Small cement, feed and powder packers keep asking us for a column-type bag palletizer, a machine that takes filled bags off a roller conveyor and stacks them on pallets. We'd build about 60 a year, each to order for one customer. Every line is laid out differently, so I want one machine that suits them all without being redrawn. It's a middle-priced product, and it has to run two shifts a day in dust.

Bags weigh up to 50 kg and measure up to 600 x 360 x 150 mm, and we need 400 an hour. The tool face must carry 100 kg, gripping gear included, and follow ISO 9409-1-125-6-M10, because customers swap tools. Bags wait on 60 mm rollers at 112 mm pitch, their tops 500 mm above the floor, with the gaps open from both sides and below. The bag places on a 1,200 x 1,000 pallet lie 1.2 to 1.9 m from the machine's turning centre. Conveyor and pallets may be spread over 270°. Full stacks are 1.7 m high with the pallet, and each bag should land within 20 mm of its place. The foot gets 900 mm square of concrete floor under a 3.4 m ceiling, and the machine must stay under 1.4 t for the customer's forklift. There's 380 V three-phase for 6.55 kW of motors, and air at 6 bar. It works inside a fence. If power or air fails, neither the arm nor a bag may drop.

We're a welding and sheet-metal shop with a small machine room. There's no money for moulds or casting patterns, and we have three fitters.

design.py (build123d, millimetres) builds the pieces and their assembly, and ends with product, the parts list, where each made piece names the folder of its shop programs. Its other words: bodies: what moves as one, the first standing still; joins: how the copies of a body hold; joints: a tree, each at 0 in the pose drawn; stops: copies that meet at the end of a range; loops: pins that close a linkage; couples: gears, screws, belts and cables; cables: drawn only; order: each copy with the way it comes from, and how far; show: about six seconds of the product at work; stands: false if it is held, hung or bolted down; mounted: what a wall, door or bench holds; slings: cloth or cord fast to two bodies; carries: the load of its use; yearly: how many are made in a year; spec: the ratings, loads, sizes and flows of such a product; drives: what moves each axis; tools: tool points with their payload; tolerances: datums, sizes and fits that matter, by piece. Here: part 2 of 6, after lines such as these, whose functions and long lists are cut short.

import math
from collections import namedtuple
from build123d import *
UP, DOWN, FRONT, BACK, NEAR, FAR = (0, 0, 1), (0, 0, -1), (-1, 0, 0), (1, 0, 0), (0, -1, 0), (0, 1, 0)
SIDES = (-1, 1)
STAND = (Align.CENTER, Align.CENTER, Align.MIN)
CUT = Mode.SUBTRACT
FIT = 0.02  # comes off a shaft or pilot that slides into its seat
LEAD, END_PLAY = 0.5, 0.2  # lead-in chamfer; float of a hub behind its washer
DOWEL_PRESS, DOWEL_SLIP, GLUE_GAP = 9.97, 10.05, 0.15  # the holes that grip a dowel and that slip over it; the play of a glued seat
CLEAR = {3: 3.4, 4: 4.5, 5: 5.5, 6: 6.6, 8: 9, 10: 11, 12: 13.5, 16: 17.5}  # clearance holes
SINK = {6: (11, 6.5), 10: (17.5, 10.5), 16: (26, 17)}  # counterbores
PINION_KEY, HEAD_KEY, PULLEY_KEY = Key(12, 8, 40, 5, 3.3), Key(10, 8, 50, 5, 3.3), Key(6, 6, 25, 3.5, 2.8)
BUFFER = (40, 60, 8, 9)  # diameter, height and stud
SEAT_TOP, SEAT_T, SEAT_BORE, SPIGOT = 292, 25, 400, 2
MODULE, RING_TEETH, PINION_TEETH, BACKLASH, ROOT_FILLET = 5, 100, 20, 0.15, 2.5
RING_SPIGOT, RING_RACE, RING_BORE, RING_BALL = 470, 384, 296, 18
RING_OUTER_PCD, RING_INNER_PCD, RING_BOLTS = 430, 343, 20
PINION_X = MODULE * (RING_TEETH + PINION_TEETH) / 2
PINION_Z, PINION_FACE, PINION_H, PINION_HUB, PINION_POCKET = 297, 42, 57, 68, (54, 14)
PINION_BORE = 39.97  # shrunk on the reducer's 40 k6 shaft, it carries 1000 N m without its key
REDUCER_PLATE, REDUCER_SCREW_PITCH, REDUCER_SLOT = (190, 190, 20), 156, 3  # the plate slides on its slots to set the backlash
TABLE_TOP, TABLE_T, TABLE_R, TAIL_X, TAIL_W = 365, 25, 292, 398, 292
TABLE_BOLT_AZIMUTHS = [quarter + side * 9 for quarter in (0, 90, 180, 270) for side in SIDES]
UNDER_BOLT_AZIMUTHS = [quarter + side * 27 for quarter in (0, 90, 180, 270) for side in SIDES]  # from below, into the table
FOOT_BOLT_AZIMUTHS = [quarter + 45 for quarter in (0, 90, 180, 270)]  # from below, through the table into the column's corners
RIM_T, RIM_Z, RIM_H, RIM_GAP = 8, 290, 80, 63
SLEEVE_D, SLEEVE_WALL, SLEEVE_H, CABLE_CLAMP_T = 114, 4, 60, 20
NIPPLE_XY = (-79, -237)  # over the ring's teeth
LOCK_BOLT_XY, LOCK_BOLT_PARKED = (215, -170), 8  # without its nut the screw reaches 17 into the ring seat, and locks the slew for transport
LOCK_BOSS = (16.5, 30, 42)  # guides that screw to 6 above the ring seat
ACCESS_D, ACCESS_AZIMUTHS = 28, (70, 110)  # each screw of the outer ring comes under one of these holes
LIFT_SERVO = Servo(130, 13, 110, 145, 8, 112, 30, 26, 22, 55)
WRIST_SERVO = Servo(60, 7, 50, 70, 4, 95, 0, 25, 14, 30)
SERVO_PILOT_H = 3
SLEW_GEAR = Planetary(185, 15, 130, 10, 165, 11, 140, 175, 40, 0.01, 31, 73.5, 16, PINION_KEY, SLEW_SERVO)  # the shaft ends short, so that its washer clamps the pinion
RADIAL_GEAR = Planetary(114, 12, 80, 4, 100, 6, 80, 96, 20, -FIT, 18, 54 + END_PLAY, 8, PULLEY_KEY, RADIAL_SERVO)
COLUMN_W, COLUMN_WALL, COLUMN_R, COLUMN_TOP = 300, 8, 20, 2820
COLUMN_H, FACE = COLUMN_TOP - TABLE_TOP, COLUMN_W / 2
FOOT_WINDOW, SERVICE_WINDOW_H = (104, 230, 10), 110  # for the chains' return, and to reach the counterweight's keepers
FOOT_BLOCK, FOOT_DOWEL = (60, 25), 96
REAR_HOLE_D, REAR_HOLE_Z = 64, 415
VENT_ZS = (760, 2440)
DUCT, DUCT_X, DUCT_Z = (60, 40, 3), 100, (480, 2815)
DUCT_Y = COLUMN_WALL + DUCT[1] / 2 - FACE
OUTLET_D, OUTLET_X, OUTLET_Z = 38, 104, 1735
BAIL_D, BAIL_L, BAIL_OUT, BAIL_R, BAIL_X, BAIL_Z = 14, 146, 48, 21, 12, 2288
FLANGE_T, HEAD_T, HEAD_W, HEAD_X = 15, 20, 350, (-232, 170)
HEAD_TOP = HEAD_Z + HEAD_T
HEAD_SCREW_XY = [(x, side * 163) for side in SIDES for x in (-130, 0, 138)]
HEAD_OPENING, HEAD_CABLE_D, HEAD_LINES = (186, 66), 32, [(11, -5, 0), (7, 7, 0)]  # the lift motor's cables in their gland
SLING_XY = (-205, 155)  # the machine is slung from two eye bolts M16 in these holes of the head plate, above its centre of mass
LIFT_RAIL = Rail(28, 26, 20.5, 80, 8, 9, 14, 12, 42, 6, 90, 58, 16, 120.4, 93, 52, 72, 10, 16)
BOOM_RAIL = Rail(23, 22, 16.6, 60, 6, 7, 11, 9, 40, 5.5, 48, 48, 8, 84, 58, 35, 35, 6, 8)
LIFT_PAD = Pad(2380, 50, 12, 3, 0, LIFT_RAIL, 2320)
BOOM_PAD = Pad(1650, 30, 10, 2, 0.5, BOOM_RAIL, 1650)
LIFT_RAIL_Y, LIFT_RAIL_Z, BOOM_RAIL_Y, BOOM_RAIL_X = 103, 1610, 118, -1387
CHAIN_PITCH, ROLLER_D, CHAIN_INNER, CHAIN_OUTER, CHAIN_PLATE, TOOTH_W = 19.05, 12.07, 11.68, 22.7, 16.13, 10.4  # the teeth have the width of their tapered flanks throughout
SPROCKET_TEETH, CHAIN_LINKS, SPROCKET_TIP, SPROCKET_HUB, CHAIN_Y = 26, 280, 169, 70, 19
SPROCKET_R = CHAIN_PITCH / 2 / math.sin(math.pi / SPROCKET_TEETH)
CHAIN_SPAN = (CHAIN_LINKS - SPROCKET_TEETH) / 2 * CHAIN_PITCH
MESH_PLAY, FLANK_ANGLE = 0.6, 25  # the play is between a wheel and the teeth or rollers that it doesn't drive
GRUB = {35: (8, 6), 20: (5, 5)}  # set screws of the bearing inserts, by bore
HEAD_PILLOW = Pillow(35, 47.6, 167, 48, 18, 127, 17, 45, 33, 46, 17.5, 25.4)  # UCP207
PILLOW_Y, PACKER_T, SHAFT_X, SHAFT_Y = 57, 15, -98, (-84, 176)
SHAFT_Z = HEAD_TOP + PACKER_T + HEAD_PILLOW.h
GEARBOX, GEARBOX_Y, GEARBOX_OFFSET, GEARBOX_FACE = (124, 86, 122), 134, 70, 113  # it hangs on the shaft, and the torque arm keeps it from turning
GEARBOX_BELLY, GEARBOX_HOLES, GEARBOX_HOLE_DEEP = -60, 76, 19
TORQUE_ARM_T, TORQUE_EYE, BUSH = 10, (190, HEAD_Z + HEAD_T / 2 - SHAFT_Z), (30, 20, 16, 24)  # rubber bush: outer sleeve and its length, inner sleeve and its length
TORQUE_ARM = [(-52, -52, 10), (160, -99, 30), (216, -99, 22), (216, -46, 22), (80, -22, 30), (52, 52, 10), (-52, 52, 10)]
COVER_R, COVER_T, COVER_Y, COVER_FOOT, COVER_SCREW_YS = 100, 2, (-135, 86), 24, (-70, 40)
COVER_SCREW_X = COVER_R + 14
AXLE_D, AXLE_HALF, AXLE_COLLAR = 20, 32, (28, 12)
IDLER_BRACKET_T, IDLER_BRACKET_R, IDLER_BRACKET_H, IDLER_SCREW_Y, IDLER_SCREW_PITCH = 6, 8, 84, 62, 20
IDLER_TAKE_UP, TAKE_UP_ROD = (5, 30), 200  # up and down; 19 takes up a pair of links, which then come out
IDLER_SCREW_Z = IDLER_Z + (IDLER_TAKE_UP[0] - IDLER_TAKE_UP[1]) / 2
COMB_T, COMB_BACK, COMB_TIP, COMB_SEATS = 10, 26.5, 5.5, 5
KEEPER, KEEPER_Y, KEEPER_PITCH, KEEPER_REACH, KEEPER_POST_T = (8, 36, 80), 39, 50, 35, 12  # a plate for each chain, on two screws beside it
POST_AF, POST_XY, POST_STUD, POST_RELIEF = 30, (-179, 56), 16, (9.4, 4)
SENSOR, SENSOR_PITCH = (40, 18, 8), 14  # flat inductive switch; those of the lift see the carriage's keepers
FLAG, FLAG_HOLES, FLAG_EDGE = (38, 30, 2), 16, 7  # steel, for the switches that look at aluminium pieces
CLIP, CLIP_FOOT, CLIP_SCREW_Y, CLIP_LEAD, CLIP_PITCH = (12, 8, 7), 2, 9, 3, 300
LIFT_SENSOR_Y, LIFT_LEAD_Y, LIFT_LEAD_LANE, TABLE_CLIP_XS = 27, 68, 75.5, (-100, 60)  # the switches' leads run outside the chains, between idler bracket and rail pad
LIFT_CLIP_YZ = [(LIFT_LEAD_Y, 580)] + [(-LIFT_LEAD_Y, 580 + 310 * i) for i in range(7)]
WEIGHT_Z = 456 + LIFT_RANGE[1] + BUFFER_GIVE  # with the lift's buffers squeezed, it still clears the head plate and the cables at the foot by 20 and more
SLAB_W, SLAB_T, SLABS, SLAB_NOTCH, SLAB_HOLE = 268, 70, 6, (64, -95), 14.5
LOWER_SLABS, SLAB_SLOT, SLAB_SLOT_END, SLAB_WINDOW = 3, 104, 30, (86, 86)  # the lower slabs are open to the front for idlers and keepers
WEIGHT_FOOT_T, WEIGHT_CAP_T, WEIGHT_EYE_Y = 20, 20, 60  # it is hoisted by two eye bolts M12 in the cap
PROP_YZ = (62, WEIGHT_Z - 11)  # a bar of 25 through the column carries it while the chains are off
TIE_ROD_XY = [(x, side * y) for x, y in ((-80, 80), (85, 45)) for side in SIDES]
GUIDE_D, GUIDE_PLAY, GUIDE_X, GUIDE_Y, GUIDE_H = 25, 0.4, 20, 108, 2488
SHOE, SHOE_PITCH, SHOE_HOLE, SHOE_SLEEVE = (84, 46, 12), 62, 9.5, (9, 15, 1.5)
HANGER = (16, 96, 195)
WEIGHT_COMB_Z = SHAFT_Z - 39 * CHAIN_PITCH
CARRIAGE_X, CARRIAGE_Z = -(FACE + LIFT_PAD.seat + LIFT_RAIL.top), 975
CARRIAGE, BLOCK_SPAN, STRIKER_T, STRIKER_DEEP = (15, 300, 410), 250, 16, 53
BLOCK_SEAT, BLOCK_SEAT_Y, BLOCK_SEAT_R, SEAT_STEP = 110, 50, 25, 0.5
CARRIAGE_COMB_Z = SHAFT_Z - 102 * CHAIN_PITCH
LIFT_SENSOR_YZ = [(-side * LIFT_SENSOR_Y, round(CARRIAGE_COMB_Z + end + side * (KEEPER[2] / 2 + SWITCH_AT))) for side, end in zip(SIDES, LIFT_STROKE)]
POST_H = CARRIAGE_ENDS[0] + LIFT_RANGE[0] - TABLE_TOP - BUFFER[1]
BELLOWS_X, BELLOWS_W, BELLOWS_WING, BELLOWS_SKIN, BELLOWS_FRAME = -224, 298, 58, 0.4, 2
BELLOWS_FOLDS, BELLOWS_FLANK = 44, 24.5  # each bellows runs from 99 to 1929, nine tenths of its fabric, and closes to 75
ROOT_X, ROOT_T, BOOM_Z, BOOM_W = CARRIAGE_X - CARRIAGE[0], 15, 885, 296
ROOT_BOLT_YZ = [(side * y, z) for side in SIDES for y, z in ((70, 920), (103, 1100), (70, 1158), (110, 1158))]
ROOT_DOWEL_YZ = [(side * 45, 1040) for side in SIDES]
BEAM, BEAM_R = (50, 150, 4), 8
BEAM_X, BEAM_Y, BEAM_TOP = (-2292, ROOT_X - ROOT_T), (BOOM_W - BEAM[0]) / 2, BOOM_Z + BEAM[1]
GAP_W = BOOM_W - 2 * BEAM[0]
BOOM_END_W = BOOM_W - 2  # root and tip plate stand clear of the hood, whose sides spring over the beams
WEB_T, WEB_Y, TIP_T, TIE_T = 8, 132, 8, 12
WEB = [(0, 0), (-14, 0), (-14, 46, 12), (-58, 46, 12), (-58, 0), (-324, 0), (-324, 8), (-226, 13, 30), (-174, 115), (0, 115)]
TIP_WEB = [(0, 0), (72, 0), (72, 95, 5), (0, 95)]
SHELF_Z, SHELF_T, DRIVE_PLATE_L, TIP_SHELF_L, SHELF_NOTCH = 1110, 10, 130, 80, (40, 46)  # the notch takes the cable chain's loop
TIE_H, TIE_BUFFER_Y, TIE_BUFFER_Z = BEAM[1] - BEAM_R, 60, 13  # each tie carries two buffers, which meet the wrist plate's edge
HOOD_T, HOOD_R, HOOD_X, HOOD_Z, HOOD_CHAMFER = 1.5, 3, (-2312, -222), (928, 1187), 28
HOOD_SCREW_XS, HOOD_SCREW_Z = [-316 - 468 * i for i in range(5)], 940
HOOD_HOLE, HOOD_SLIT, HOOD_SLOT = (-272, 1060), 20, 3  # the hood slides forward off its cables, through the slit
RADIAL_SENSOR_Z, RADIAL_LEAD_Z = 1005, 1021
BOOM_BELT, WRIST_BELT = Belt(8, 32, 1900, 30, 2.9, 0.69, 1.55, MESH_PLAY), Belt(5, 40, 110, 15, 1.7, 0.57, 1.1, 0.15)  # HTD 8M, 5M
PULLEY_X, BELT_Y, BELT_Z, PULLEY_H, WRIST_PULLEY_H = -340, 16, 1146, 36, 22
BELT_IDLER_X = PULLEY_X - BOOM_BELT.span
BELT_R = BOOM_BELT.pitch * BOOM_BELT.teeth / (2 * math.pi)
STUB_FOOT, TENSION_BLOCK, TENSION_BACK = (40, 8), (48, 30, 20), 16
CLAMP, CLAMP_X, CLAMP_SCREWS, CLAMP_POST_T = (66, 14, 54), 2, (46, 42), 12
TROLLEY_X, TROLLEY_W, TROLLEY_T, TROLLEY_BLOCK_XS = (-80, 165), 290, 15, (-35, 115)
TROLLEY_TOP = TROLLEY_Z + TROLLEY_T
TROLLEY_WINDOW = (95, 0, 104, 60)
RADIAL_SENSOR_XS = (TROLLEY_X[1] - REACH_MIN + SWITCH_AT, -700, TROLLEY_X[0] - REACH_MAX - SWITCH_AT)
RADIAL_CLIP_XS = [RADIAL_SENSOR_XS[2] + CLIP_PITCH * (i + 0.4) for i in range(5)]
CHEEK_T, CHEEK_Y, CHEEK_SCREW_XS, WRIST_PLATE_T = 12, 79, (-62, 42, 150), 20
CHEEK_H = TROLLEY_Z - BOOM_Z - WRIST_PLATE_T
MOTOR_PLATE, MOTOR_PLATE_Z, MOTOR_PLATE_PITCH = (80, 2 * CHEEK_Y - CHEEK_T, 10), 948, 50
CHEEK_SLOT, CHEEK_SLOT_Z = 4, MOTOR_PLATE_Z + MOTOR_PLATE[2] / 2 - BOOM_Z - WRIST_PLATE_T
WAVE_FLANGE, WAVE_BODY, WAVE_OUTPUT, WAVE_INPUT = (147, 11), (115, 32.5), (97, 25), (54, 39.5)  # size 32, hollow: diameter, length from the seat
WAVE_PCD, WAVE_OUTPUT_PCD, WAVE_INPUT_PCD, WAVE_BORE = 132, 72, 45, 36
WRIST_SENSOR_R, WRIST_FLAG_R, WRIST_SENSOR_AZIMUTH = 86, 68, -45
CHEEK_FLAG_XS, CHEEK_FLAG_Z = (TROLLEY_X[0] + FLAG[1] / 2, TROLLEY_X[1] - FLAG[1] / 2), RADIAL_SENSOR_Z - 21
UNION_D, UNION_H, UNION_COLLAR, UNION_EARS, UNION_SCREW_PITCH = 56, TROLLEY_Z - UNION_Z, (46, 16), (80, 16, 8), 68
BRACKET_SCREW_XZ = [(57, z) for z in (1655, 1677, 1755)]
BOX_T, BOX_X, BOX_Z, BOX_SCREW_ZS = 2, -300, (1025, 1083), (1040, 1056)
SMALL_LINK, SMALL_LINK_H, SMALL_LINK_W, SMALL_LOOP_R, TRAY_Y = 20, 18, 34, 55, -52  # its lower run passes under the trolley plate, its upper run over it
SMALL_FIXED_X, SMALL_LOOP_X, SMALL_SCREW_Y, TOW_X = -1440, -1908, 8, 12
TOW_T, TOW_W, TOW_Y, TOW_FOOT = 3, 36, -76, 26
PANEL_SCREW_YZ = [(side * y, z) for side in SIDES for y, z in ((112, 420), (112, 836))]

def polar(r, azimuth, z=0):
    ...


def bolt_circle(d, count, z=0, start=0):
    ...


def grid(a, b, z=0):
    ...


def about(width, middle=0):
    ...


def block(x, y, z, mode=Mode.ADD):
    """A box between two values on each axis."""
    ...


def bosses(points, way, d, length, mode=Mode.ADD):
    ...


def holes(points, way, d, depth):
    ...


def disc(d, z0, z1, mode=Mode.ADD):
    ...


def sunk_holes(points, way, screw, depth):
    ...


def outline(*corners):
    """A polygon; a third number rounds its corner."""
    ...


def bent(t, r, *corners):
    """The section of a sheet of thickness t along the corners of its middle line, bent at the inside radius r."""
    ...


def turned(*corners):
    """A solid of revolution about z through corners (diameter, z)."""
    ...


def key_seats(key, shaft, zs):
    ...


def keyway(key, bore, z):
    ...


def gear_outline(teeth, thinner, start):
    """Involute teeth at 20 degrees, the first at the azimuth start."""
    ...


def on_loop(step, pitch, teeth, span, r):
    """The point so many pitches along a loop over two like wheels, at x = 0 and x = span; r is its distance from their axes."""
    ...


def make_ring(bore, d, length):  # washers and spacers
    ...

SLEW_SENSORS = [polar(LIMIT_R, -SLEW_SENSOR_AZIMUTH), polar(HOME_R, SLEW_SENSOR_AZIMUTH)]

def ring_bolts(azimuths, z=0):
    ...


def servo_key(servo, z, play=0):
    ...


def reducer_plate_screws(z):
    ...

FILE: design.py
def make_table():
    with BuildPart() as table:
        with BuildSketch():
            Circle(TABLE_R)
            add(outline((0, -TAIL_W / 2), (TAIL_X, -TAIL_W / 2, 10), (TAIL_X, TAIL_W / 2, 10), (0, TAIL_W / 2)))
            Circle(SLEEVE_D / 2 - SLEEVE_WALL, mode=CUT)
        extrude(amount=TABLE_T)
        with BuildSketch():  # centres on the slewing ring
            Circle(RING_RACE / 2)
            Circle(RING_BORE / 2 - 2, mode=CUT)
        extrude(amount=SPIGOT, mode=CUT)
        holes([(PINION_X, 0, 0)], UP, SLEW_GEAR.pilot, TABLE_T)
        holes(reducer_plate_screws(0), UP, 12, TABLE_T)
        holes(ring_bolts(TABLE_BOLT_AZIMUTHS + FOOT_BOLT_AZIMUTHS), UP, CLEAR[16], TABLE_T)
        holes(ring_bolts(UNDER_BOLT_AZIMUTHS) + [(*LOCK_BOLT_XY, 0)], UP, 16, TABLE_T)
        holes([(side * FOOT_DOWEL, side * FOOT_DOWEL, 0) for side in SIDES], UP, DOWEL_PRESS, TABLE_T)
        holes([(GUIDE_X, side * GUIDE_Y, 0) for side in SIDES], UP, CLEAR[12], TABLE_T)
        holes([(SHAFT_X, 0, 0)], UP, CLEAR[8], TABLE_T)
        holes(SLEW_SENSORS, UP, 12, TABLE_T)
        holes([(POST_XY[0], side * POST_XY[1], TABLE_T) for side in SIDES], DOWN, 12, POST_STUD + 5)
        holes([(x, side * (LIFT_LEAD_Y - CLIP_SCREW_Y), TABLE_T) for side in SIDES for x in TABLE_CLIP_XS], DOWN, 4, 10)
        holes([polar(RING_OUTER_PCD / 2, azimuth) for azimuth in ACCESS_AZIMUTHS], UP, ACCESS_D, TABLE_T)
        holes([(*NIPPLE_XY, 0)], UP, 6, TABLE_T)
    return table.part


def make_rim():
    with BuildPart() as rim:
        with BuildSketch(Plane.XZ.rotated((0, 0, RIM_GAP / 2))):
            with Locations((TABLE_R, 0)):
                Rectangle(RIM_T, RIM_H, align=Align.MIN)
        revolve(axis=Axis.Z, revolution_arc=360 - RIM_GAP)
    return rim.part


def make_cable_sleeve():
    return make_ring(SLEEVE_D - 2 * SLEEVE_WALL, SLEEVE_D, SLEEVE_H)


def make_lock_boss():
    return make_ring(*LOCK_BOSS)


def make_reducer_plate():
    with BuildPart() as plate:
        with BuildSketch():
            RectangleRounded(*REDUCER_PLATE[:2], 10)
            Circle(SLEW_GEAR.pilot / 2, mode=CUT)
            with GridLocations(REDUCER_SCREW_PITCH, REDUCER_SCREW_PITCH, 2, 2):
                SlotCenterToCenter(REDUCER_SLOT, CLEAR[12], mode=CUT)
        extrude(amount=REDUCER_PLATE[2])
        holes(bolt_circle(SLEW_GEAR.circle, 4), UP, 10, REDUCER_PLATE[2])
    return plate.part


def make_pinion():
    with BuildPart() as pinion:
        with BuildSketch() as teeth:
            add(gear_outline(PINION_TEETH, BACKLASH, 0))
            fillet([corner for corner in teeth.vertices() if Vector(corner).length < MODULE * (PINION_TEETH / 2 - 1.2)], ROOT_FILLET)
        extrude(amount=PINION_FACE)
        disc(PINION_HUB, PINION_FACE, PINION_H)
        disc(PINION_BORE, 0, PINION_H, CUT)
        chamfer(pinion.faces().sort_by(Axis.Z)[-1].edges(), LEAD)
        disc(PINION_POCKET[0], 0, PINION_POCKET[1], CUT)
        keyway(PINION_KEY, SLEW_GEAR.shaft, (0, PINION_H))
    return pinion.part


# Column

def rail_holes(pad):
    count = pad.rail_length // pad.rail.pitch
    return [pad.rail.pitch * (i - (count - 1) / 2) for i in range(count)]


def make_column():
    def wall(points, way, d):
        holes([(x, y, z - TABLE_TOP) for x, y, z in points], way, d, COLUMN_WALL)

    with BuildPart() as column:
        with BuildSketch():
            RectangleRounded(COLUMN_W, COLUMN_W, COLUMN_R)
            RectangleRounded(COLUMN_W - 2 * COLUMN_WALL, COLUMN_W - 2 * COLUMN_WALL, COLUMN_R - COLUMN_WALL, mode=CUT)
        extrude(amount=COLUMN_H)
        with BuildSketch(Plane.YZ.offset(-FACE)):
            RectangleRounded(FOOT_WINDOW[0], 2 * FOOT_WINDOW[1], FOOT_WINDOW[2])
            with Locations((0, WEIGHT_COMB_Z - TABLE_TOP)):
                RectangleRounded(FOOT_WINDOW[0], SERVICE_WINDOW_H, FOOT_WINDOW[2])
        extrude(amount=COLUMN_WALL, mode=CUT)
        wall([(-FACE, y, IDLER_SCREW_Z + z) for y, z, _ in grid(2 * IDLER_SCREW_Y, IDLER_SCREW_PITCH)], BACK, 8)
        wall([(-FACE, y, z + side * SENSOR_PITCH / 2) for y, z in LIFT_SENSOR_YZ for side in SIDES], BACK, 4)
        wall([(-FACE, y - math.copysign(CLIP_SCREW_Y, y), z) for y, z in LIFT_CLIP_YZ], BACK, 4)
        wall([(-FACE, *PROP_YZ)], BACK, ACCESS_D)
        wall([(FACE, *PROP_YZ)], FRONT, ACCESS_D)
        wall([(-FACE, 0, z) for z in VENT_ZS], BACK, CLEAR[6])
        wall([(FACE, 0, z) for z in VENT_ZS], FRONT, CLEAR[6])
        wall([(FACE, 0, REAR_HOLE_Z)], FRONT, REAR_HOLE_D)
        wall([(FACE, y, z) for y, z in PANEL_SCREW_YZ], FRONT, 6)
        wall([(OUTLET_X, -FACE, OUTLET_Z)], FAR, OUTLET_D)
        wall([(x, -FACE, z) for x, z in BRACKET_SCREW_XZ], FAR, 6)
    return column.part


def make_foot_block():  # welded into a corner of the column; the slew axis is its origin
    (wide, t), outer = FOOT_BLOCK, FACE - COLUMN_WALL
    inner = outer - wide
    with BuildPart() as foot:
        with BuildSketch():
            add(outline((inner, inner, 6), (outer, inner), (outer, outer, COLUMN_R - COLUMN_WALL + 2), (inner, outer)))
        extrude(amount=t)
        holes(ring_bolts(FOOT_BOLT_AZIMUTHS[:1]), UP, 16, t)
        holes([(FOOT_DOWEL, FOOT_DOWEL, 0)], UP, DOWEL_SLIP, t)
    return foot.part


def make_duct():
    w, h, wall = DUCT
    with BuildPart() as duct:
        with BuildSketch():
            RectangleRounded(w, h, 2 * wall)
            RectangleRounded(w - 2 * wall, h - 2 * wall, wall, mode=CUT)
        extrude(amount=DUCT_Z[1] - DUCT_Z[0])
        holes([(OUTLET_X - DUCT_X, -h / 2, OUTLET_Z - DUCT_Z[0])], FAR, OUTLET_D, wall)
    return duct.part


def make_pad(pad):  # the rail seats on z = seat, against the shoulder on +y
    with BuildPart() as bar:
        block(about(pad.length), about(pad.w, pad.offset), (0, pad.seat + pad.shoulder))
        block(about(pad.length), (-pad.w, pad.rail.w / 2), (pad.seat, 2 * pad.seat), CUT)
        holes([(x, 0, 0) for x in rail_holes(pad)], UP, pad.rail.screw, pad.seat)
    return bar.part


def make_lift_pad():
    return make_pad(LIFT_PAD)


def rail_bar(rail, length, play):
    w, n, h = rail.w / 2 + play, rail.waist / 2 + play, rail.h
    half = [(w, -play), (w, 0.45 * h), (n, 0.58 * h), (n, 0.68 * h), (w, 0.8 * h), (w, 0.95 * h + play), (w - 0.05 * h, h + play)]
    with BuildPart() as bar:
        with BuildSketch(Plane.YZ):
            Polygon(*half, *[(-y, z) for y, z in reversed(half)], align=None)
        extrude(amount=length / 2, both=True)
    return bar.part


def make_rail(pad):
    points = [(x, 0, pad.rail.h) for x in rail_holes(pad)]
    with BuildPart() as rail:
        add(rail_bar(pad.rail, pad.rail_length, 0))
        holes(points, DOWN, pad.rail.hole, pad.rail.h)
        holes(points, DOWN, pad.rail.head, pad.rail.sink)
    return rail.part


def make_rail_block(rail):
    with BuildPart() as runner:
        block(about(rail.steel), about(rail.body), (rail.gap, rail.top))
        block(about(rail.steel), about(rail.block_w), (rail.top - rail.flange, rail.top))
        block(about(rail.length), about(rail.body - 2), (rail.gap, rail.top - 2))  # end caps with wipers
        add(rail_bar(rail, rail.length, 0.05), mode=CUT)
        holes(grid(rail.along, rail.across, rail.top), DOWN, rail.thread, rail.deep)
    return runner.part


def make_bail():  # a handle, no lifting point
    with BuildPart() as bail:
        with BuildLine(Plane.YZ) as path:
            FilletPolyline((0, -BAIL_L / 2), (BAIL_OUT, -BAIL_L / 2), (BAIL_OUT, BAIL_L / 2), (0, BAIL_L / 2), radius=BAIL_R)
        with BuildSketch(Plane((0, 0, -BAIL_L / 2), z_dir=FAR)):
            Circle(BAIL_D / 2)
        sweep(path=path.line)
    return bail.part


def make_top_flange():  # open to the front for the chains and the counterweight
    inner, outer = FACE - COLUMN_WALL, HEAD_W / 2
    half = [(-FACE, inner), (-FACE, outer, 4), (HEAD_X[1], outer, 8)]
    with BuildPart() as flange:
        with BuildSketch():
            add(outline((inner, inner, COLUMN_R - COLUMN_WALL), *half, *[(x, -y, *r) for x, y, *r in reversed(half)], (inner, -inner, COLUMN_R - COLUMN_WALL)))
        extrude(amount=FLANGE_T)
        holes([(x, y, 0) for x, y in HEAD_SCREW_XY], UP, CLEAR[10], FLANGE_T)
    return flange.part


def make_head_plate():
    with BuildPart() as plate:
        with BuildSketch():
            with Locations((sum(HEAD_X) / 2, 0)):
                RectangleRounded(HEAD_X[1] - HEAD_X[0], HEAD_W, 8)
            with Locations((SHAFT_X, 0)):
                RectangleRounded(*HEAD_OPENING, 3, mode=CUT)
        extrude(amount=HEAD_T)
        holes([(DUCT_X, DUCT_Y, 0)], UP, HEAD_CABLE_D, HEAD_T)
        holes([(GUIDE_X, side * GUIDE_Y, 0) for side in SIDES], UP, GUIDE_D + GUIDE_PLAY, HEAD_T)
        holes([(x, y, 0) for x, y in HEAD_SCREW_XY], UP, 10, HEAD_T)
        holes([(SLING_XY[0], side * SLING_XY[1], 0) for side in SIDES], UP, 16, HEAD_T)
        holes([(SHAFT_X + x, y, 0) for x, y, _ in grid(HEAD_PILLOW.bolts, 2 * PILLOW_Y)], UP, 12, HEAD_T)
        holes([(SHAFT_X + TORQUE_EYE[0], HEAD_W / 2, HEAD_T / 2)], NEAR, 10, 24)
        holes([(SHAFT_X + side * COVER_SCREW_X, y, 0) for side in SIDES for y in COVER_SCREW_YS], UP, 5, HEAD_T)
    return plate.part


def make_packer():
    with BuildPart() as packer:
        with BuildSketch():
            RectangleRounded(HEAD_PILLOW.length, HEAD_PILLOW.width, 5)
        extrude(amount=PACKER_T)
        holes([(side * HEAD_PILLOW.bolts / 2, 0, 0) for side in SIDES], UP, CLEAR[12], PACKER_T)
    return packer.part


def make_pillow_housing(unit):  # the shaft lies along y through the origin
    with BuildPart() as housing:
        with BuildSketch(Plane.XY.offset(-unit.h)):
            RectangleRounded(unit.length, unit.width, 10)
            with GridLocations(unit.bolts, 0, 2, 1):
                SlotOverall(unit.slot + 4, unit.slot, mode=CUT)
        extrude(amount=unit.foot)
        with BuildSketch(Plane.XZ):
            Circle(unit.hub)
            Polygon((-1.1 * unit.hub, 1 - unit.h), (1.1 * unit.hub, 1 - unit.h), (0.7 * unit.hub, 0), (-0.7 * unit.hub, 0), align=None)
        extrude(amount=unit.body / 2, both=True)
        for side in SIDES:  # the seals lie deep
            holes([(0, side * unit.body / 2, 0)], (0, -side, 0), 1.5 * unit.hub, 4)
        holes([(0, -unit.body, 0)], FAR, unit.rim + 0.05, 2 * unit.body)
        holes([(0, -4.05, 0)], FAR, unit.rim + 10.05, 8.1)
    return housing.part


def grub_y(unit):
    return unit.long - GRUB[unit.bore][0] / 2 - 0.6


def make_pillow_ring(unit):  # its long end, toward +y, takes the set screw
    with BuildPart() as ring:
        bosses([(0, -unit.short, 0)], FAR, unit.rim, unit.short + unit.long)
        bosses([(0, -4, 0)], FAR, unit.rim + 10, 8)
        holes([(0, -unit.short, 0)], FAR, unit.bore, unit.short + unit.long)
        holes([(0, grub_y(unit), 0)], FRONT, GRUB[unit.bore][0], unit.rim)
    return ring.part


def make_head_shaft():
    d, (z0, z1) = HEAD_PILLOW.bore - FIT, SHAFT_Y
    with BuildPart() as shaft:
        add(turned((0, z0), (d - 2, z0), (d, z0 + 1), (d, z1 - 1), (d - 2, z1), (0, z1)))
        key_seats(HEAD_KEY, HEAD_PILLOW.bore, [0, GEARBOX_Y])
    return shaft.part


def roller_seat(play):
    """The gap between two teeth, open toward +x."""
    r = ROLLER_D / 2 + play
    x, y, _ = polar(r, 90 + FLANK_ANGLE)
    mouth = y + (8 - x) * math.tan(math.radians(FLANK_ANGLE))
    with BuildSketch() as gap:
        Circle(r)
        Polygon((x, -y), (8, -mouth), (8, mouth), (x, y), align=None)
    return gap.sketch


def sprocket_plate():
    with BuildPart() as plate:
        with BuildSketch():
            Circle(SPROCKET_TIP / 2)
            with PolarLocations(SPROCKET_R, SPROCKET_TEETH):
                add(roller_seat(MESH_PLAY), mode=CUT)
        extrude(amount=TOOTH_W / 2, both=True)
    return plate.part


def make_sprocket():
    with BuildPart() as sprocket:
        add(sprocket_plate())
        disc(SPROCKET_HUB, 0, CHAIN_Y)
        disc(HEAD_PILLOW.bore, -TOOTH_W, CHAIN_Y, CUT)
        keyway(HEAD_KEY, HEAD_PILLOW.bore, (-TOOTH_W, CHAIN_Y))
        holes([(0, 0, CHAIN_Y - 7)], FRONT, 8, SPROCKET_HUB)
    return sprocket.part


def idler_bore(width):
    disc(28.05, -width, width, CUT)
    disc(36.05, -width / 4 - 0.05, width / 4 + 0.05, CUT)


def make_idler_sleeve(width):  # the inner rings of an idler's two bearings
    with BuildPart() as sleeve:
        disc(28, -width / 2, width / 2)
        disc(36, -width / 4, width / 4)
        disc(AXLE_D, -width, width, CUT)
    return sleeve.part


def make_idler_sprocket():
    with BuildPart() as sprocket:
        add(sprocket_plate())
        disc(SPROCKET_HUB, -12, 12)
        idler_bore(2 * (AXLE_HALF - CHAIN_Y))
    return sprocket.part


def make_chain():  # the link plates are drawn as two bands, simplified; the first two rollers of each tight side bear on their teeth
    ahead = MESH_PLAY / math.cos(math.radians(FLANK_ANGLE)) - 0.03
    steps = [link + (-link % (CHAIN_LINKS // 2) < 2) * ahead / CHAIN_PITCH for link in range(CHAIN_LINKS)]
    rollers = [on_loop(step, CHAIN_PITCH, SPROCKET_TEETH, CHAIN_SPAN, SPROCKET_R) for step in steps]
    with BuildPart() as chain:
        with BuildSketch(Plane.XY.offset(CHAIN_INNER / 2), Plane.XY.offset(-CHAIN_OUTER / 2)):
            with Locations((CHAIN_SPAN / 2, 0)):
                SlotCenterToCenter(CHAIN_SPAN, 2 * SPROCKET_R + CHAIN_PLATE)
                SlotCenterToCenter(CHAIN_SPAN, 2 * SPROCKET_R - CHAIN_PLATE, mode=CUT)
        extrude(amount=(CHAIN_OUTER - CHAIN_INNER) / 2)
        bosses([(x, y, -CHAIN_INNER / 2) for x, y in rollers], UP, ROLLER_D, CHAIN_INNER)
    return chain.part


def make_idler_axle():  # a little short, so that its screws clamp the idlers' inner rings
    d, end, (collar, wide) = AXLE_D - FIT, AXLE_HALF - 0.2, AXLE_COLLAR
    half = [(collar, wide / 2), (d, wide / 2), (d, end - LEAD), (d - 2 * LEAD, end), (0, end)]
    with BuildPart() as axle:
        add(turned(*half, *[(across, -z) for across, z in reversed(half)]))
        for side in SIDES:
            holes([(0, 0, side * end)], (0, 0, -side), 10, 22)
        holes([(0, collar / 2, 0)], NEAR, 8, collar)  # for the take-up rod, which is set in with thread lock
    return axle.part


def make_idler_bracket():  # it slides on its slot as the take-up rod's nuts draw the axle down
    t, foot_x = IDLER_BRACKET_T, -FACE - SHAFT_X
    with BuildPart() as bracket:
        with BuildSketch():
            add(bent(t, IDLER_BRACKET_R, (20, t / 2), (foot_x - t / 2, t / 2), (foot_x - t / 2, IDLER_SCREW_Y + 11 - AXLE_HALF)))
        extrude(amount=IDLER_BRACKET_H / 2, both=True)
        holes([(0, 0, 0)], FAR, CLEAR[10], t)
        with BuildSketch(Plane.YZ.offset(foot_x)):
            with Locations((IDLER_SCREW_Y - AXLE_HALF, 0)):
                SlotCenterToCenter(IDLER_SCREW_PITCH + sum(IDLER_TAKE_UP), CLEAR[8], rotation=90)
        extrude(amount=-t, mode=CUT)
    return bracket.part


def gearbox_holes(y):
    return [(x, y, z) for x, z, _ in grid(GEARBOX_HOLES, GEARBOX_HOLES)]


def make_torque_arm():  # it also covers the end of the head shaft
    with BuildPart() as arm:
        with BuildSketch(Plane.XZ):
            add(outline(*TORQUE_ARM))
            with Locations(TORQUE_EYE):
                Circle(BUSH[0] / 2, mode=CUT)
        extrude(amount=-TORQUE_ARM_T)
        holes(gearbox_holes(0), FAR, CLEAR[8], TORQUE_ARM_T)
    return arm.part


def make_torque_bush():  # its outer sleeve is 0.08 over size
    outer, short, inner, long = BUSH
    with BuildPart() as bush:
        disc(inner, 0, long)
        disc(outer + 0.08, *about(short, long / 2))
        disc(10.2, 0, long, CUT)
    return bush.part


def make_gearbox_housing():  # the output lies along y through the origin, the input along +x above it
    (long, wide, top), servo, face = GEARBOX, LIFT_SERVO, GEARBOX_FACE
    with BuildPart() as housing:
        with BuildSketch(Plane.XZ):
            add(outline((-long / 2, GEARBOX_BELLY), (long / 2, GEARBOX_BELLY), (long / 2, top, 12), (-long / 2, top, 30)))
        extrude(amount=wide / 2, both=True)
        bosses([(long / 2, 0, GEARBOX_OFFSET)], BACK, wide - 2, face - long / 2)
        with BuildSketch(Plane((face, 0, GEARBOX_OFFSET), x_dir=UP, z_dir=FRONT)):
            RectangleRounded(servo.frame, servo.frame, servo.frame / 12)
        extrude(amount=12)
        with BuildSketch(Plane.XZ):  # rib of the motor bell
            Polygon((long / 2, GEARBOX_OFFSET), (face - 12, GEARBOX_OFFSET), (face - 12, GEARBOX_OFFSET + 62), (long / 2, top - 12), align=None)
        extrude(amount=4, both=True)
        holes([(0, -wide, 0)], FAR, 50.05, 2 * wide)
        holes([(0, -15.05, 0)], FAR, 101, 30.1)
        holes([(face, 0, GEARBOX_OFFSET)], FRONT, 38.05, face + 40)
        holes([(-30.1, 0, GEARBOX_OFFSET)], BACK, 43, 60.2)
        holes([(face, 0, GEARBOX_OFFSET)], FRONT, servo.pilot, SERVO_PILOT_H + 1)
        holes([(face, y, GEARBOX_OFFSET + z) for y, z, _ in bolt_circle(servo.circle, 4, 0, 45)], FRONT, servo.screw, 13)
        holes(gearbox_holes(wide / 2), NEAR, 8, GEARBOX_HOLE_DEEP)
    return housing.part


def make_gearbox_output():
    half = GEARBOX[1] / 2 - 1
    with BuildPart() as output:
        disc(50, -half, half)
        disc(97.8, -15, 15)
        disc(HEAD_PILLOW.bore, -half, half, CUT)
        keyway(HEAD_KEY, HEAD_PILLOW.bore, (-half, half))
    return output.part


def make_gearbox_input():  # z = 0 is the motor's face
    servo = LIFT_SERVO
    with BuildPart() as pinion:
        disc(38, 6, GEARBOX_FACE + 39)
        disc(42, GEARBOX_FACE - 30, GEARBOX_FACE + 30)
        disc(servo.shaft, 6, servo.out + 1, CUT)
        servo_key(servo, (6, servo.out), 0.2)
    return pinion.part


def cover_arch(r):
    with BuildSketch() as arch:
        with BuildLine():
            Polyline((-r, 0), (-r, HEAD_TOP - SHAFT_Z), (r, HEAD_TOP - SHAFT_Z), (r, 0))
            ThreePointArc((r, 0), (0, r), (-r, 0))
        make_face()
    return arch.sketch


def make_head_cover():
    t, floor = COVER_T, HEAD_TOP - SHAFT_Z
    with BuildPart() as cover:
        with BuildSketch(Plane.XZ.offset(-COVER_Y[1])):
            add(cover_arch(COVER_R))
            add(cover_arch(COVER_R - t), mode=CUT)
            with Locations((0, floor)):
                Rectangle(3 * COVER_R, 20, mode=CUT)
            for side in SIDES:
                add(bent(t, t, (side * (COVER_R - t / 2), floor + 10), (side * (COVER_R - t / 2), floor + t / 2), (side * (COVER_R + COVER_FOOT), floor + t / 2)))
        extrude(amount=COVER_Y[1] - COVER_Y[0])
        block(about(3 * COVER_R), (COVER_SCREW_YS[1] + 18, COVER_Y[1]), (floor, floor + 3 * t), CUT)  # the feet clear the motor
        holes([(side * COVER_SCREW_X, y, floor) for side in SIDES for y in COVER_SCREW_YS], UP, CLEAR[5], t)
    return cover.part


def make_cover_front():
    with BuildPart() as end:
        with BuildSketch(Plane.XZ):
            add(cover_arch(COVER_R - COVER_T))
        extrude(amount=COVER_T)
    return end.part


def make_cover_back():
    with BuildPart() as end:
        add(make_cover_front())
        with BuildSketch(Plane.XZ):
            with Locations((0, -COVER_R / 2)):
                SlotCenterToCenter(COVER_R, HEAD_PILLOW.bore + 7, rotation=90)
        extrude(amount=COVER_T, mode=CUT)
    return end.part


def make_buffer_post():
    core, relief = POST_RELIEF
    with BuildPart() as post:
        with BuildSketch():
            RegularPolygon(POST_AF / 2, 6, major_radius=False)
        extrude(amount=POST_H)
        add(turned((0, -POST_STUD), (core, -POST_STUD), (12, (12 - core) / 2 - POST_STUD), (12, -relief), (core, -relief), (core, 0), (0, 0)))
        holes([(0, 0, POST_H)], DOWN, 8, 16)
    return post.part


# Counterweight

def weight_plate(t, tie_hole, slot_end=None):
    """With a slot that is open to the front, or else with a window for the chains."""
    half, (notch_x, notch_y) = SLAB_W / 2, SLAB_NOTCH
    slot = [] if slot_end is None else [(-half, SLAB_SLOT / 2, 6), (slot_end, SLAB_SLOT / 2, 6), (slot_end, -SLAB_SLOT / 2, 6), (-half, -SLAB_SLOT / 2, 6)]
    with BuildPart() as plate:
        with BuildSketch():
            add(outline((-half, -half, 12), (notch_x, -half, 6), (notch_x, notch_y, 6), (half, notch_y, 6), (half, half, 12), (-half, half, 12), *slot))
            with Locations(*[(GUIDE_X, side * half) for side in SIDES]):
                SlotCenterToCenter(2 * (half - GUIDE_Y), GUIDE_D + 11, rotation=90, mode=CUT)
            if not slot:
                with Locations((SHAFT_X + SPROCKET_R, 0)):
                    RectangleRounded(*SLAB_WINDOW, 6, mode=CUT)
        extrude(amount=t)
        holes([(x, y, 0) for x, y in TIE_ROD_XY], UP, tie_hole, t)
    return plate.part


def shoe_screws(z):
    return [(GUIDE_X + x, y, z) for x, y, _ in grid(SHOE_PITCH, 2 * GUIDE_Y)]


def make_lower_slab():
    return weight_plate(SLAB_T, SLAB_HOLE, SLAB_SLOT_END)


def make_weight_slab():
    return weight_plate(SLAB_T, SLAB_HOLE)


def make_weight_foot():
    with BuildPart() as foot:
        add(weight_plate(WEIGHT_FOOT_T, 12, 0))
        holes(shoe_screws(0), UP, 6, WEIGHT_FOOT_T)
    return foot.part


def make_weight_cap():
    with BuildPart() as cap:
        add(weight_plate(WEIGHT_CAP_T, CLEAR[12]))
        holes([(GUIDE_X, side * WEIGHT_EYE_Y, 0) for side in SIDES], UP, 12, WEIGHT_CAP_T)
        holes(shoe_screws(0), UP, 6, WEIGHT_CAP_T)
    return cap.part


def keeper_screws(x, z):
    return [(x, y, z + up) for y, up, _ in grid(2 * KEEPER_Y, KEEPER_PITCH)]


def make_hanger():
    with BuildPart() as hanger:
        block((0, HANGER[0]), about(HANGER[1]), (0, HANGER[2]))
        holes(keeper_screws(0, WEIGHT_COMB_Z - WEIGHT_Z - WEIGHT_FOOT_T), BACK, 6, HANGER[0])
    return hanger.part


def make_shoe():
    with BuildPart() as shoe:
        with BuildSketch():
            RectangleRounded(*SHOE[:2], 5)
        extrude(amount=SHOE[2])
        disc(GUIDE_D + GUIDE_PLAY, 0, SHOE[2], CUT)
        holes([(side * SHOE_PITCH / 2, 0, 0) for side in SIDES], UP, SHOE_HOLE, SHOE[2])
    return shoe.part


def make_flanged_sleeve(bore, d, length, flange, t):  # its flange lies on z = 0
    return turned((bore, -length), (d, -length), (d, 0), (flange, 0), (flange, t), (bore, t))


def make_guide_rod():
    with BuildPart() as rod:
        disc(GUIDE_D, 0, GUIDE_H)
        disc(12, 0, 28, CUT)
    return rod.part


def make_chain_comb():  # its teeth take the chain's rollers
    with BuildPart() as comb:
        with BuildSketch(Plane.XZ):
            Rectangle(COMB_BACK + COMB_TIP - 2, (COMB_SEATS + 1) * CHAIN_PITCH - 16, align=(Align.MIN, Align.CENTER))
            with Locations(*[(COMB_BACK, CHAIN_PITCH * (i - (COMB_SEATS - 1) / 2)) for i in range(COMB_SEATS)]):
                add(roller_seat(0.1), mode=CUT)
        extrude(amount=COMB_T / 2, both=True)
    return comb.part


def make_keeper_post():
    with BuildPart() as post:
        block((0, KEEPER_REACH), about(KEEPER_POST_T), about(KEEPER[2]))
        holes([(0, 0, z) for z in about(KEEPER_PITCH)], BACK, CLEAR[6], KEEPER_REACH)
    return post.part


def keeper(hole):
    """Holds a chain in its comb; it reaches from its post toward -y."""
    t, wide, high = KEEPER
    with BuildPart() as plate:
        with BuildSketch(Plane.YZ):
            with Locations(((KEEPER_POST_T - wide) / 2, 0)):
                RectangleRounded(wide, high, 3)
        extrude(amount=t)
        holes([(0, 0, z) for z in about(KEEPER_PITCH)], BACK, hole, t)
    return plate.part


def make_carriage_keeper():
    return keeper(6)


def make_weight_keeper():
    return keeper(CLEAR[6])


# Carriage

def block_screws(x):
    return [(x, y + across, z + along) for y, z, _ in grid(2 * LIFT_RAIL_Y, BLOCK_SPAN) for along, across, _ in grid(LIFT_RAIL.along, LIFT_RAIL.across)]


def make_carriage_plate():
    t, wide, high = CARRIAGE
    with BuildPart() as plate:
        block((-t, SEAT_STEP), about(wide), about(high))
        with BuildSketch(Plane.YZ):  # the blocks' seats
            with GridLocations(2 * BLOCK_SEAT_Y + wide, BLOCK_SPAN, 2, 2):
                RectangleRounded(wide, BLOCK_SEAT, BLOCK_SEAT_R)
        extrude(amount=SEAT_STEP, mode=CUT)
        sunk_holes(block_screws(-t), BACK, 10, t)
        sunk_holes(keeper_screws(-t, CARRIAGE_COMB_Z - CARRIAGE_Z), BACK, 6, t + SEAT_STEP)
        holes([(-t, y, z - CARRIAGE_Z) for y, z in ROOT_BOLT_YZ], BACK, 12, t + SEAT_STEP)
        holes([(-t, y, z - CARRIAGE_Z) for y, z in ROOT_DOWEL_YZ], BACK, DOWEL_PRESS, t + SEAT_STEP)
        holes([(-t / 2, -wide / 2, z - CARRIAGE_Z) for z in BOX_SCREW_ZS], FAR, 5, 14)
    return plate.part


def make_striker():  # holds the end of a bellows; the upper one carries two buffer posts, the lower one meets the table's buffers
    with BuildPart() as striker:
        with BuildSketch():
            Rectangle(STRIKER_DEEP, CARRIAGE[1], align=(Align.MIN, Align.CENTER))
            with Locations(*[(STRIKER_DEEP, side * LIFT_RAIL_Y) for side in SIDES]):
                RectangleRounded(52, LIFT_RAIL.w + 8, 3, mode=CUT)
            with Locations((STRIKER_DEEP, 0)):
                RectangleRounded(48, 2 * CHAIN_Y + CHAIN_OUTER + 8, 3, mode=CUT)
        extrude(amount=STRIKER_T / 2, both=True)
        holes([(POST_XY[0] - ROOT_X, side * POST_XY[1], -STRIKER_T / 2) for side in SIDES], UP, 12, STRIKER_T)
    return striker.part


def make_bellows(length):  # a U of folded fabric between two end frames
    def ring(inset, z):
        x, y = inset, BELLOWS_W / 2 - inset
        return [(BELLOWS_WING, -y, z), (x, -y, z), (x, y, z), (BELLOWS_WING, y, z)]

    def polygon(points):
        return Face(Wire.make_polygon(points))

    step = (length - 2 * BELLOWS_FRAME) / (2 * BELLOWS_FOLDS)
    depth, skin = math.sqrt(BELLOWS_FLANK ** 2 - step ** 2), BELLOWS_SKIN * BELLOWS_FLANK / step
    creases = [(depth * (i % 2) * (1 - skin / depth / 2), BELLOWS_FRAME + step * i) for i in range(2 * BELLOWS_FOLDS + 1)]
    section = [(0, 0), *creases, (0, length), (depth, length), (depth, length - BELLOWS_FRAME)]
    section += [(inset + skin, z) for inset, z in reversed(creases)] + [(depth, BELLOWS_FRAME), (depth, 0)]
    rings = [ring(*corner) for corner in section]
    faces = [polygon([a[i], a[i + 1], b[i + 1], b[i]]) for a, b in zip(rings, rings[1:] + rings[:1]) for i in range(3)]
    with BuildPart() as bellows:
        add(Solid(Shell(faces + [polygon([corners[end] for corners in rings]) for end in (0, 3)])))
    return bellows.part


# Boom

def hood_section(inset, bottom):
    """The corners of the hood's section, so far inside its skin."""
    y, top, chamfer_ = BOOM_W / 2 + HOOD_T - inset, HOOD_Z[1] - inset - BOOM_Z, HOOD_CHAMFER - inset * (2 - math.sqrt(2))
    half = [(y, bottom - BOOM_Z), (y, top - chamfer_), (y - chamfer_, top)]
    return half + [(-across, z) for across, z in reversed(half)]


def make_root_plate():
    top = CARRIAGE_Z + CARRIAGE[2] / 2 - BOOM_Z
    with BuildPart() as plate:
        block((-ROOT_T, 0), about(BOOM_END_W), (0, top))
        chamfer(plate.edges().filter_by(Axis.X).group_by(Axis.Z)[-1], 24)
        holes([(0, y, z - BOOM_Z) for y, z in ROOT_BOLT_YZ], FRONT, CLEAR[12], ROOT_T)
        holes([(0, y, z - BOOM_Z) for y, z in ROOT_DOWEL_YZ], FRONT, DOWEL_SLIP, ROOT_T)
        holes(keeper_screws(0, CARRIAGE_COMB_Z - BOOM_Z), FRONT, SINK[6][0], ROOT_T)  # the keepers come off with the boom in place
    return plate.part


def make_beam(side):
    w, h, wall = BEAM
    with BuildPart() as beam:
        with BuildSketch(Plane.YZ):
            RectangleRounded(w, h, BEAM_R)
            RectangleRounded(w - 2 * wall, h - 2 * wall, BEAM_R - wall, mode=CUT)
        extrude(amount=BEAM_X[0] - BEAM_X[1])
        holes([(x - BEAM_X[1], side * w / 2, HOOD_SCREW_Z - BOOM_Z - h / 2) for x in HOOD_SCREW_XS], (0, -side, 0), 4, wall)
        holes([(-100, 0, -h / 2)], UP, CLEAR[6], wall)  # vent and drain
        if side > 0:
            holes([(x + end * SENSOR_PITCH / 2 - BEAM_X[1], -w / 2, RADIAL_SENSOR_Z - BOOM_Z - h / 2) for x in RADIAL_SENSOR_XS for end in SIDES], FAR, 4, wall)
            holes([(x - BEAM_X[1], -w / 2, RADIAL_LEAD_Z - CLIP_SCREW_Y - BOOM_Z - h / 2) for x in RADIAL_CLIP_XS], FAR, 4, wall)
    return beam.part


def make_near_beam():
    return make_beam(-1)


def make_far_beam():
    return make_beam(1)


def make_boom_pad():
    return make_pad(BOOM_PAD)


def make_boom_web():
    with BuildPart() as web:
        with BuildSketch(Plane.XZ):
            add(outline(*WEB))
        extrude(amount=WEB_T / 2, both=True)
    return web.part


def make_tip_web():  # carries the idler's shelf down to a beam
    with BuildPart() as web:
        with BuildSketch(Plane.XZ):
            add(outline(*TIP_WEB))
        extrude(amount=WEB_T / 2, both=True)
    return web.part

def make_boom_tie():
    with BuildPart() as tie:
        with BuildSketch(Plane.YZ):
            Rectangle(GAP_W, TIE_H, align=(Align.CENTER, Align.MIN))
            with Locations((0, 85)):
                SlotOverall(130, 56, mode=CUT)
        extrude(amount=TIE_T)
        holes([(0, side * TIE_BUFFER_Y, TIE_BUFFER_Z) for side in SIDES], BACK, BUFFER[2], TIE_T)
    return tie.part


def make_tip_plate():
    with BuildPart() as plate:
        with BuildSketch(Plane.YZ):
            Rectangle(BOOM_END_W, SHELF_Z + SHELF_T + 10 - BOOM_Z, align=(Align.CENTER, Align.MIN))
        extrude(amount=-TIP_T)
        holes([(0, BELT_Y, SHELF_Z - TENSION_BLOCK[2] / 2 - BOOM_Z)], FRONT, CLEAR[8], TIP_T)
    return plate.part


def make_drive_plate():
    with BuildPart() as plate:
        block(about(DRIVE_PLATE_L), about(2 * WEB_Y, -BELT_Y), (0, SHELF_T))
        disc(RADIAL_GEAR.pilot, 0, SHELF_T, CUT)
        holes(bolt_circle(RADIAL_GEAR.circle, 4), UP, CLEAR[6], SHELF_T)
    return plate.part


def make_tip_shelf():  # the idler's axis is its origin
    start, (near, far) = BEAM_X[0] - BELT_IDLER_X, about(2 * WEB_Y, -BELT_Y)
    end, (left, right), back = start + TIP_SHELF_L, about(SHELF_NOTCH[1], TRAY_Y - BELT_Y), start + SHELF_NOTCH[0]
    with BuildPart() as shelf:
        with BuildSketch():
            add(outline((start, near), (end, near), (end, left, 4), (back, left, 6), (back, right, 6), (end, right, 4), (end, far), (start, far)))
            SlotCenterToCenter(12, CLEAR[12], mode=CUT)
        extrude(amount=SHELF_T)
    return shelf.part


def make_hood():
    with BuildPart() as hood:
        with BuildSketch(Plane.YZ):
            add(bent(HOOD_T, HOOD_R, *hood_section(HOOD_T / 2, HOOD_Z[0])))
        extrude(amount=HOOD_X[0] - HOOD_X[1])
        with BuildSketch(Plane.XZ):
            with Locations(*[(x - HOOD_X[1], HOOD_SCREW_Z - BOOM_Z) for x in HOOD_SCREW_XS]):
                SlotCenterToCenter(HOOD_SLOT, CLEAR[4])
        extrude(amount=BOOM_W, both=True, mode=CUT)
        holes([(HOOD_HOLE[0] - HOOD_X[1], 0, HOOD_HOLE[1] - BOOM_Z)], NEAR, OUTLET_D, BOOM_W)
        block((HOOD_HOLE[0] - HOOD_X[1], 0), (-BOOM_W, 0), about(HOOD_SLIT, HOOD_HOLE[1] - BOOM_Z), CUT)
    return hood.part


def make_hood_cap():
    with BuildPart() as cap:
        with BuildSketch(Plane.YZ):
            add(outline(*[(y, z, HOOD_R) for y, z in hood_section(HOOD_T, HOOD_Z[0])]))
        extrude(amount=HOOD_T)
    return cap.part


def make_belt(belt):  # half-round teeth, simplified; one tooth on each pulley bears on its flank
    r = belt.pitch * belt.teeth / (2 * math.pi)
    land, half = r - belt.land, belt.tooth / belt.pitch
    count = round(2 * belt.span / belt.pitch) + belt.teeth
    steps = [tooth + (tooth in (0, count // 2)) * (belt.play - 0.05) / belt.pitch for tooth in range(count)]

    def point(step, radius):
        return on_loop(step, belt.pitch, belt.teeth, belt.span, radius)

    edges = []
    for step, following in zip(steps, steps[1:] + steps[:1]):
        edges.append(Edge.make_three_point_arc(point(step - half, land), point(step, land - belt.tooth), point(step + half, land)))
        edges.append(Edge.make_line(point(step + half, land), point(following - half, land)))
    with BuildPart() as loop:
        with BuildSketch():
            with Locations((belt.span / 2, 0)):
                SlotCenterToCenter(belt.span, 2 * (r + belt.back))
            add(Face(Wire(edges)), mode=CUT)
        extrude(amount=belt.width / 2, both=True)
    return loop.part


def pulley_blank(belt, high):
    land = belt.pitch * belt.teeth / (2 * math.pi) - belt.land
    with BuildPart() as pulley:
        with BuildSketch():
            Circle(land - belt.play)
            with PolarLocations(land, belt.teeth):
                Circle(belt.tooth + belt.play, mode=CUT)
        extrude(amount=belt.width / 2 + 1, both=True)
        for side in SIDES:
            disc(2 * land + 7, side * (belt.width / 2 + 1), side * high / 2)
    return pulley.part


def make_drive_pulley():
    with BuildPart() as pulley:
        add(pulley_blank(BOOM_BELT, PULLEY_H))
        disc(RADIAL_GEAR.shaft, -PULLEY_H, PULLEY_H, CUT)
        keyway(PULLEY_KEY, RADIAL_GEAR.shaft, about(PULLEY_H))
    return pulley.part


def make_idler_pulley():
    with BuildPart() as pulley:
        add(pulley_blank(BOOM_BELT, PULLEY_H - 1))
        idler_bore(PULLEY_H)
    return pulley.part


def make_idler_stub():
    (foot, high), d = STUB_FOOT, AXLE_D - FIT
    top = high + PULLEY_H + END_PLAY
    with BuildPart() as stub:
        add(turned((0, 0), (foot, 0), (foot, high - 2), (28, high - 2), (28, high), (d, high), (d, top - LEAD), (d - 2 * LEAD, top), (0, top)))
        holes([(0, 0, 0)], UP, 12, 21)
        holes([(0, 0, top)], DOWN, 8, 14)
    return stub.part


def make_tension_block():
    long, wide, high = TENSION_BLOCK
    with BuildPart() as nut:
        block((TENSION_BACK - long, TENSION_BACK), about(wide), (-high, 0))
        disc(CLEAR[12], -high, 0, CUT)
        holes([(TENSION_BACK - long, 0, -high / 2)], BACK, 8, 21)
    return nut.part


def make_belt_clamp():  # its grooves lie along z, in the face on y = 0
    long, t, high = CLAMP
    with BuildPart() as clamp:
        block(about(long), (-t, 0), about(high))
        holes([(BOOM_BELT.pitch * i, 0, -BOOM_BELT.width / 2 - 0.5) for i in range(-3, 4)], UP, 2 * BOOM_BELT.tooth + 0.1, BOOM_BELT.width + 1)
        holes([(side * 4 * BOOM_BELT.pitch, 0, -BOOM_BELT.width / 2 - 0.5) for side in SIDES], UP, 2 * BOOM_BELT.tooth + 0.1, BOOM_BELT.width + 1)
        for side in SIDES:  # lands that seat on the post
            block(about(long), (0, BOOM_BELT.land + BOOM_BELT.back), (side * (BOOM_BELT.width / 2 + 0.5), side * high / 2))
        holes([(x, -t, z) for x, z, _ in grid(*CLAMP_SCREWS)], FAR, 5, 2 * t)
    return clamp.part


# Trolley and wrist

def clamp_post_screws(z):
    return [(CLAMP_X + side * 12, BELT_Y + BELT_R + BOOM_BELT.back + CLAMP_POST_T / 2, z) for side in SIDES]


def tow_screws(z):
    return [(TOW_X + side * 9, TOW_Y - TOW_FOOT + 8, z) for side in SIDES]


def trolley_block_screws(z):
    return [(x + along, side * BOOM_RAIL_Y + across, z) for x in TROLLEY_BLOCK_XS for side in SIDES for along, across, _ in grid(BOOM_RAIL.along, BOOM_RAIL.across)]


def cheek_screws(z):
    return [(x, side * CHEEK_Y, z) for side in SIDES for x in CHEEK_SCREW_XS]


def make_clamp_post():
    with BuildPart() as post:
        block(about(CLAMP[0]), (0, CLAMP_POST_T), (0, BELT_Z + CLAMP[2] / 2 - TROLLEY_TOP))
        holes([(x, 0, BELT_Z - TROLLEY_TOP + z) for x, z, _ in grid(*CLAMP_SCREWS)], FAR, CLEAR[5], CLAMP_POST_T)
        holes([(x - CLAMP_X, CLAMP_POST_T / 2, z) for x, _, z in clamp_post_screws(0)], UP, 6, 20)
    return post.part


def make_trolley_plate():
    with BuildPart() as plate:
        with BuildSketch():
            with Locations((sum(TROLLEY_X) / 2, 0)):
                RectangleRounded(TROLLEY_X[1] - TROLLEY_X[0], TROLLEY_W, 6)
            with Locations(TROLLEY_WINDOW[:2]):
                RectangleRounded(*TROLLEY_WINDOW[2:], 10, mode=CUT)
            Circle(OUTLET_D / 2, mode=CUT)
        extrude(amount=TROLLEY_T)
        sunk_holes(trolley_block_screws(TROLLEY_T) + cheek_screws(TROLLEY_T), DOWN, 6, TROLLEY_T)
        holes(clamp_post_screws(0), UP, CLEAR[6], TROLLEY_T)
        holes(tow_screws(0), UP, 5, TROLLEY_T)
        holes([(x, 0, 0) for x in about(UNION_SCREW_PITCH)], UP, CLEAR[4], TROLLEY_T)
    return plate.part


def make_switch_flag():  # its holes lie on x = 0
    with BuildPart() as flag:
        with BuildSketch():
            with Locations((FLAG[0] / 2 - FLAG_EDGE, 0)):
                RectangleRounded(*FLAG[:2], 3)
        extrude(amount=FLAG[2])
        holes([(0, y, 0) for y in about(FLAG_HOLES)], UP, CLEAR[4], FLAG[2])
    return flag.part


def make_cheek():  # its slots tension the wrist belt
    with BuildPart() as cheek:
        with BuildSketch(Plane.XZ):
            with Locations((TROLLEY_X[0], 0)):
                Rectangle(TROLLEY_X[1] - TROLLEY_X[0], CHEEK_H, align=Align.MIN)
            with Locations((-5, CHEEK_H / 2)):
                RectangleRounded(90, CHEEK_H - 70, 15, mode=CUT)
            with Locations(*[(WRIST_BELT.span + side * MOTOR_PLATE_PITCH / 2, CHEEK_SLOT_Z) for side in SIDES]):
                SlotCenterToCenter(CHEEK_SLOT, CLEAR[5], mode=CUT)
        extrude(amount=CHEEK_T / 2, both=True)
        holes([(x, 0, 0) for x in CHEEK_SCREW_XS], UP, 6, 20)
        holes([(x, 0, CHEEK_H) for x in CHEEK_SCREW_XS], DOWN, 6, 20)
        holes([(x, -CHEEK_T / 2, CHEEK_FLAG_Z - BOOM_Z - WRIST_PLATE_T) for middle in CHEEK_FLAG_XS for x in about(FLAG_HOLES, middle)], FAR, 4, CHEEK_T)
    return cheek.part


def make_wrist_plate():
    with BuildPart() as plate:
        with BuildSketch():
            with Locations((sum(TROLLEY_X) / 2, 0)):
                RectangleRounded(TROLLEY_X[1] - TROLLEY_X[0], 2 * CHEEK_Y + CHEEK_T, 4)
            Circle(WAVE_BODY[0] / 2, mode=CUT)
        extrude(amount=WRIST_PLATE_T)
        holes(bolt_circle(WAVE_PCD, 12), UP, 5, WRIST_PLATE_T)
        holes(cheek_screws(0), UP, CLEAR[6], WRIST_PLATE_T)
        holes([polar(WRIST_SENSOR_R, WRIST_SENSOR_AZIMUTH)], UP, 12, WRIST_PLATE_T)
    return plate.part


def make_motor_plate():
    with BuildPart() as plate:
        Box(*MOTOR_PLATE, align=STAND)
        disc(WRIST_SERVO.pilot, 0, MOTOR_PLATE[2], CUT)
        holes(bolt_circle(WRIST_SERVO.circle, 4, 0, 45), UP, WRIST_SERVO.screw, MOTOR_PLATE[2])
        for side in SIDES:
            holes([(end * MOTOR_PLATE_PITCH / 2, side * MOTOR_PLATE[1] / 2, MOTOR_PLATE[2] / 2) for end in SIDES], (0, -side, 0), 5, 17)
    return plate.part
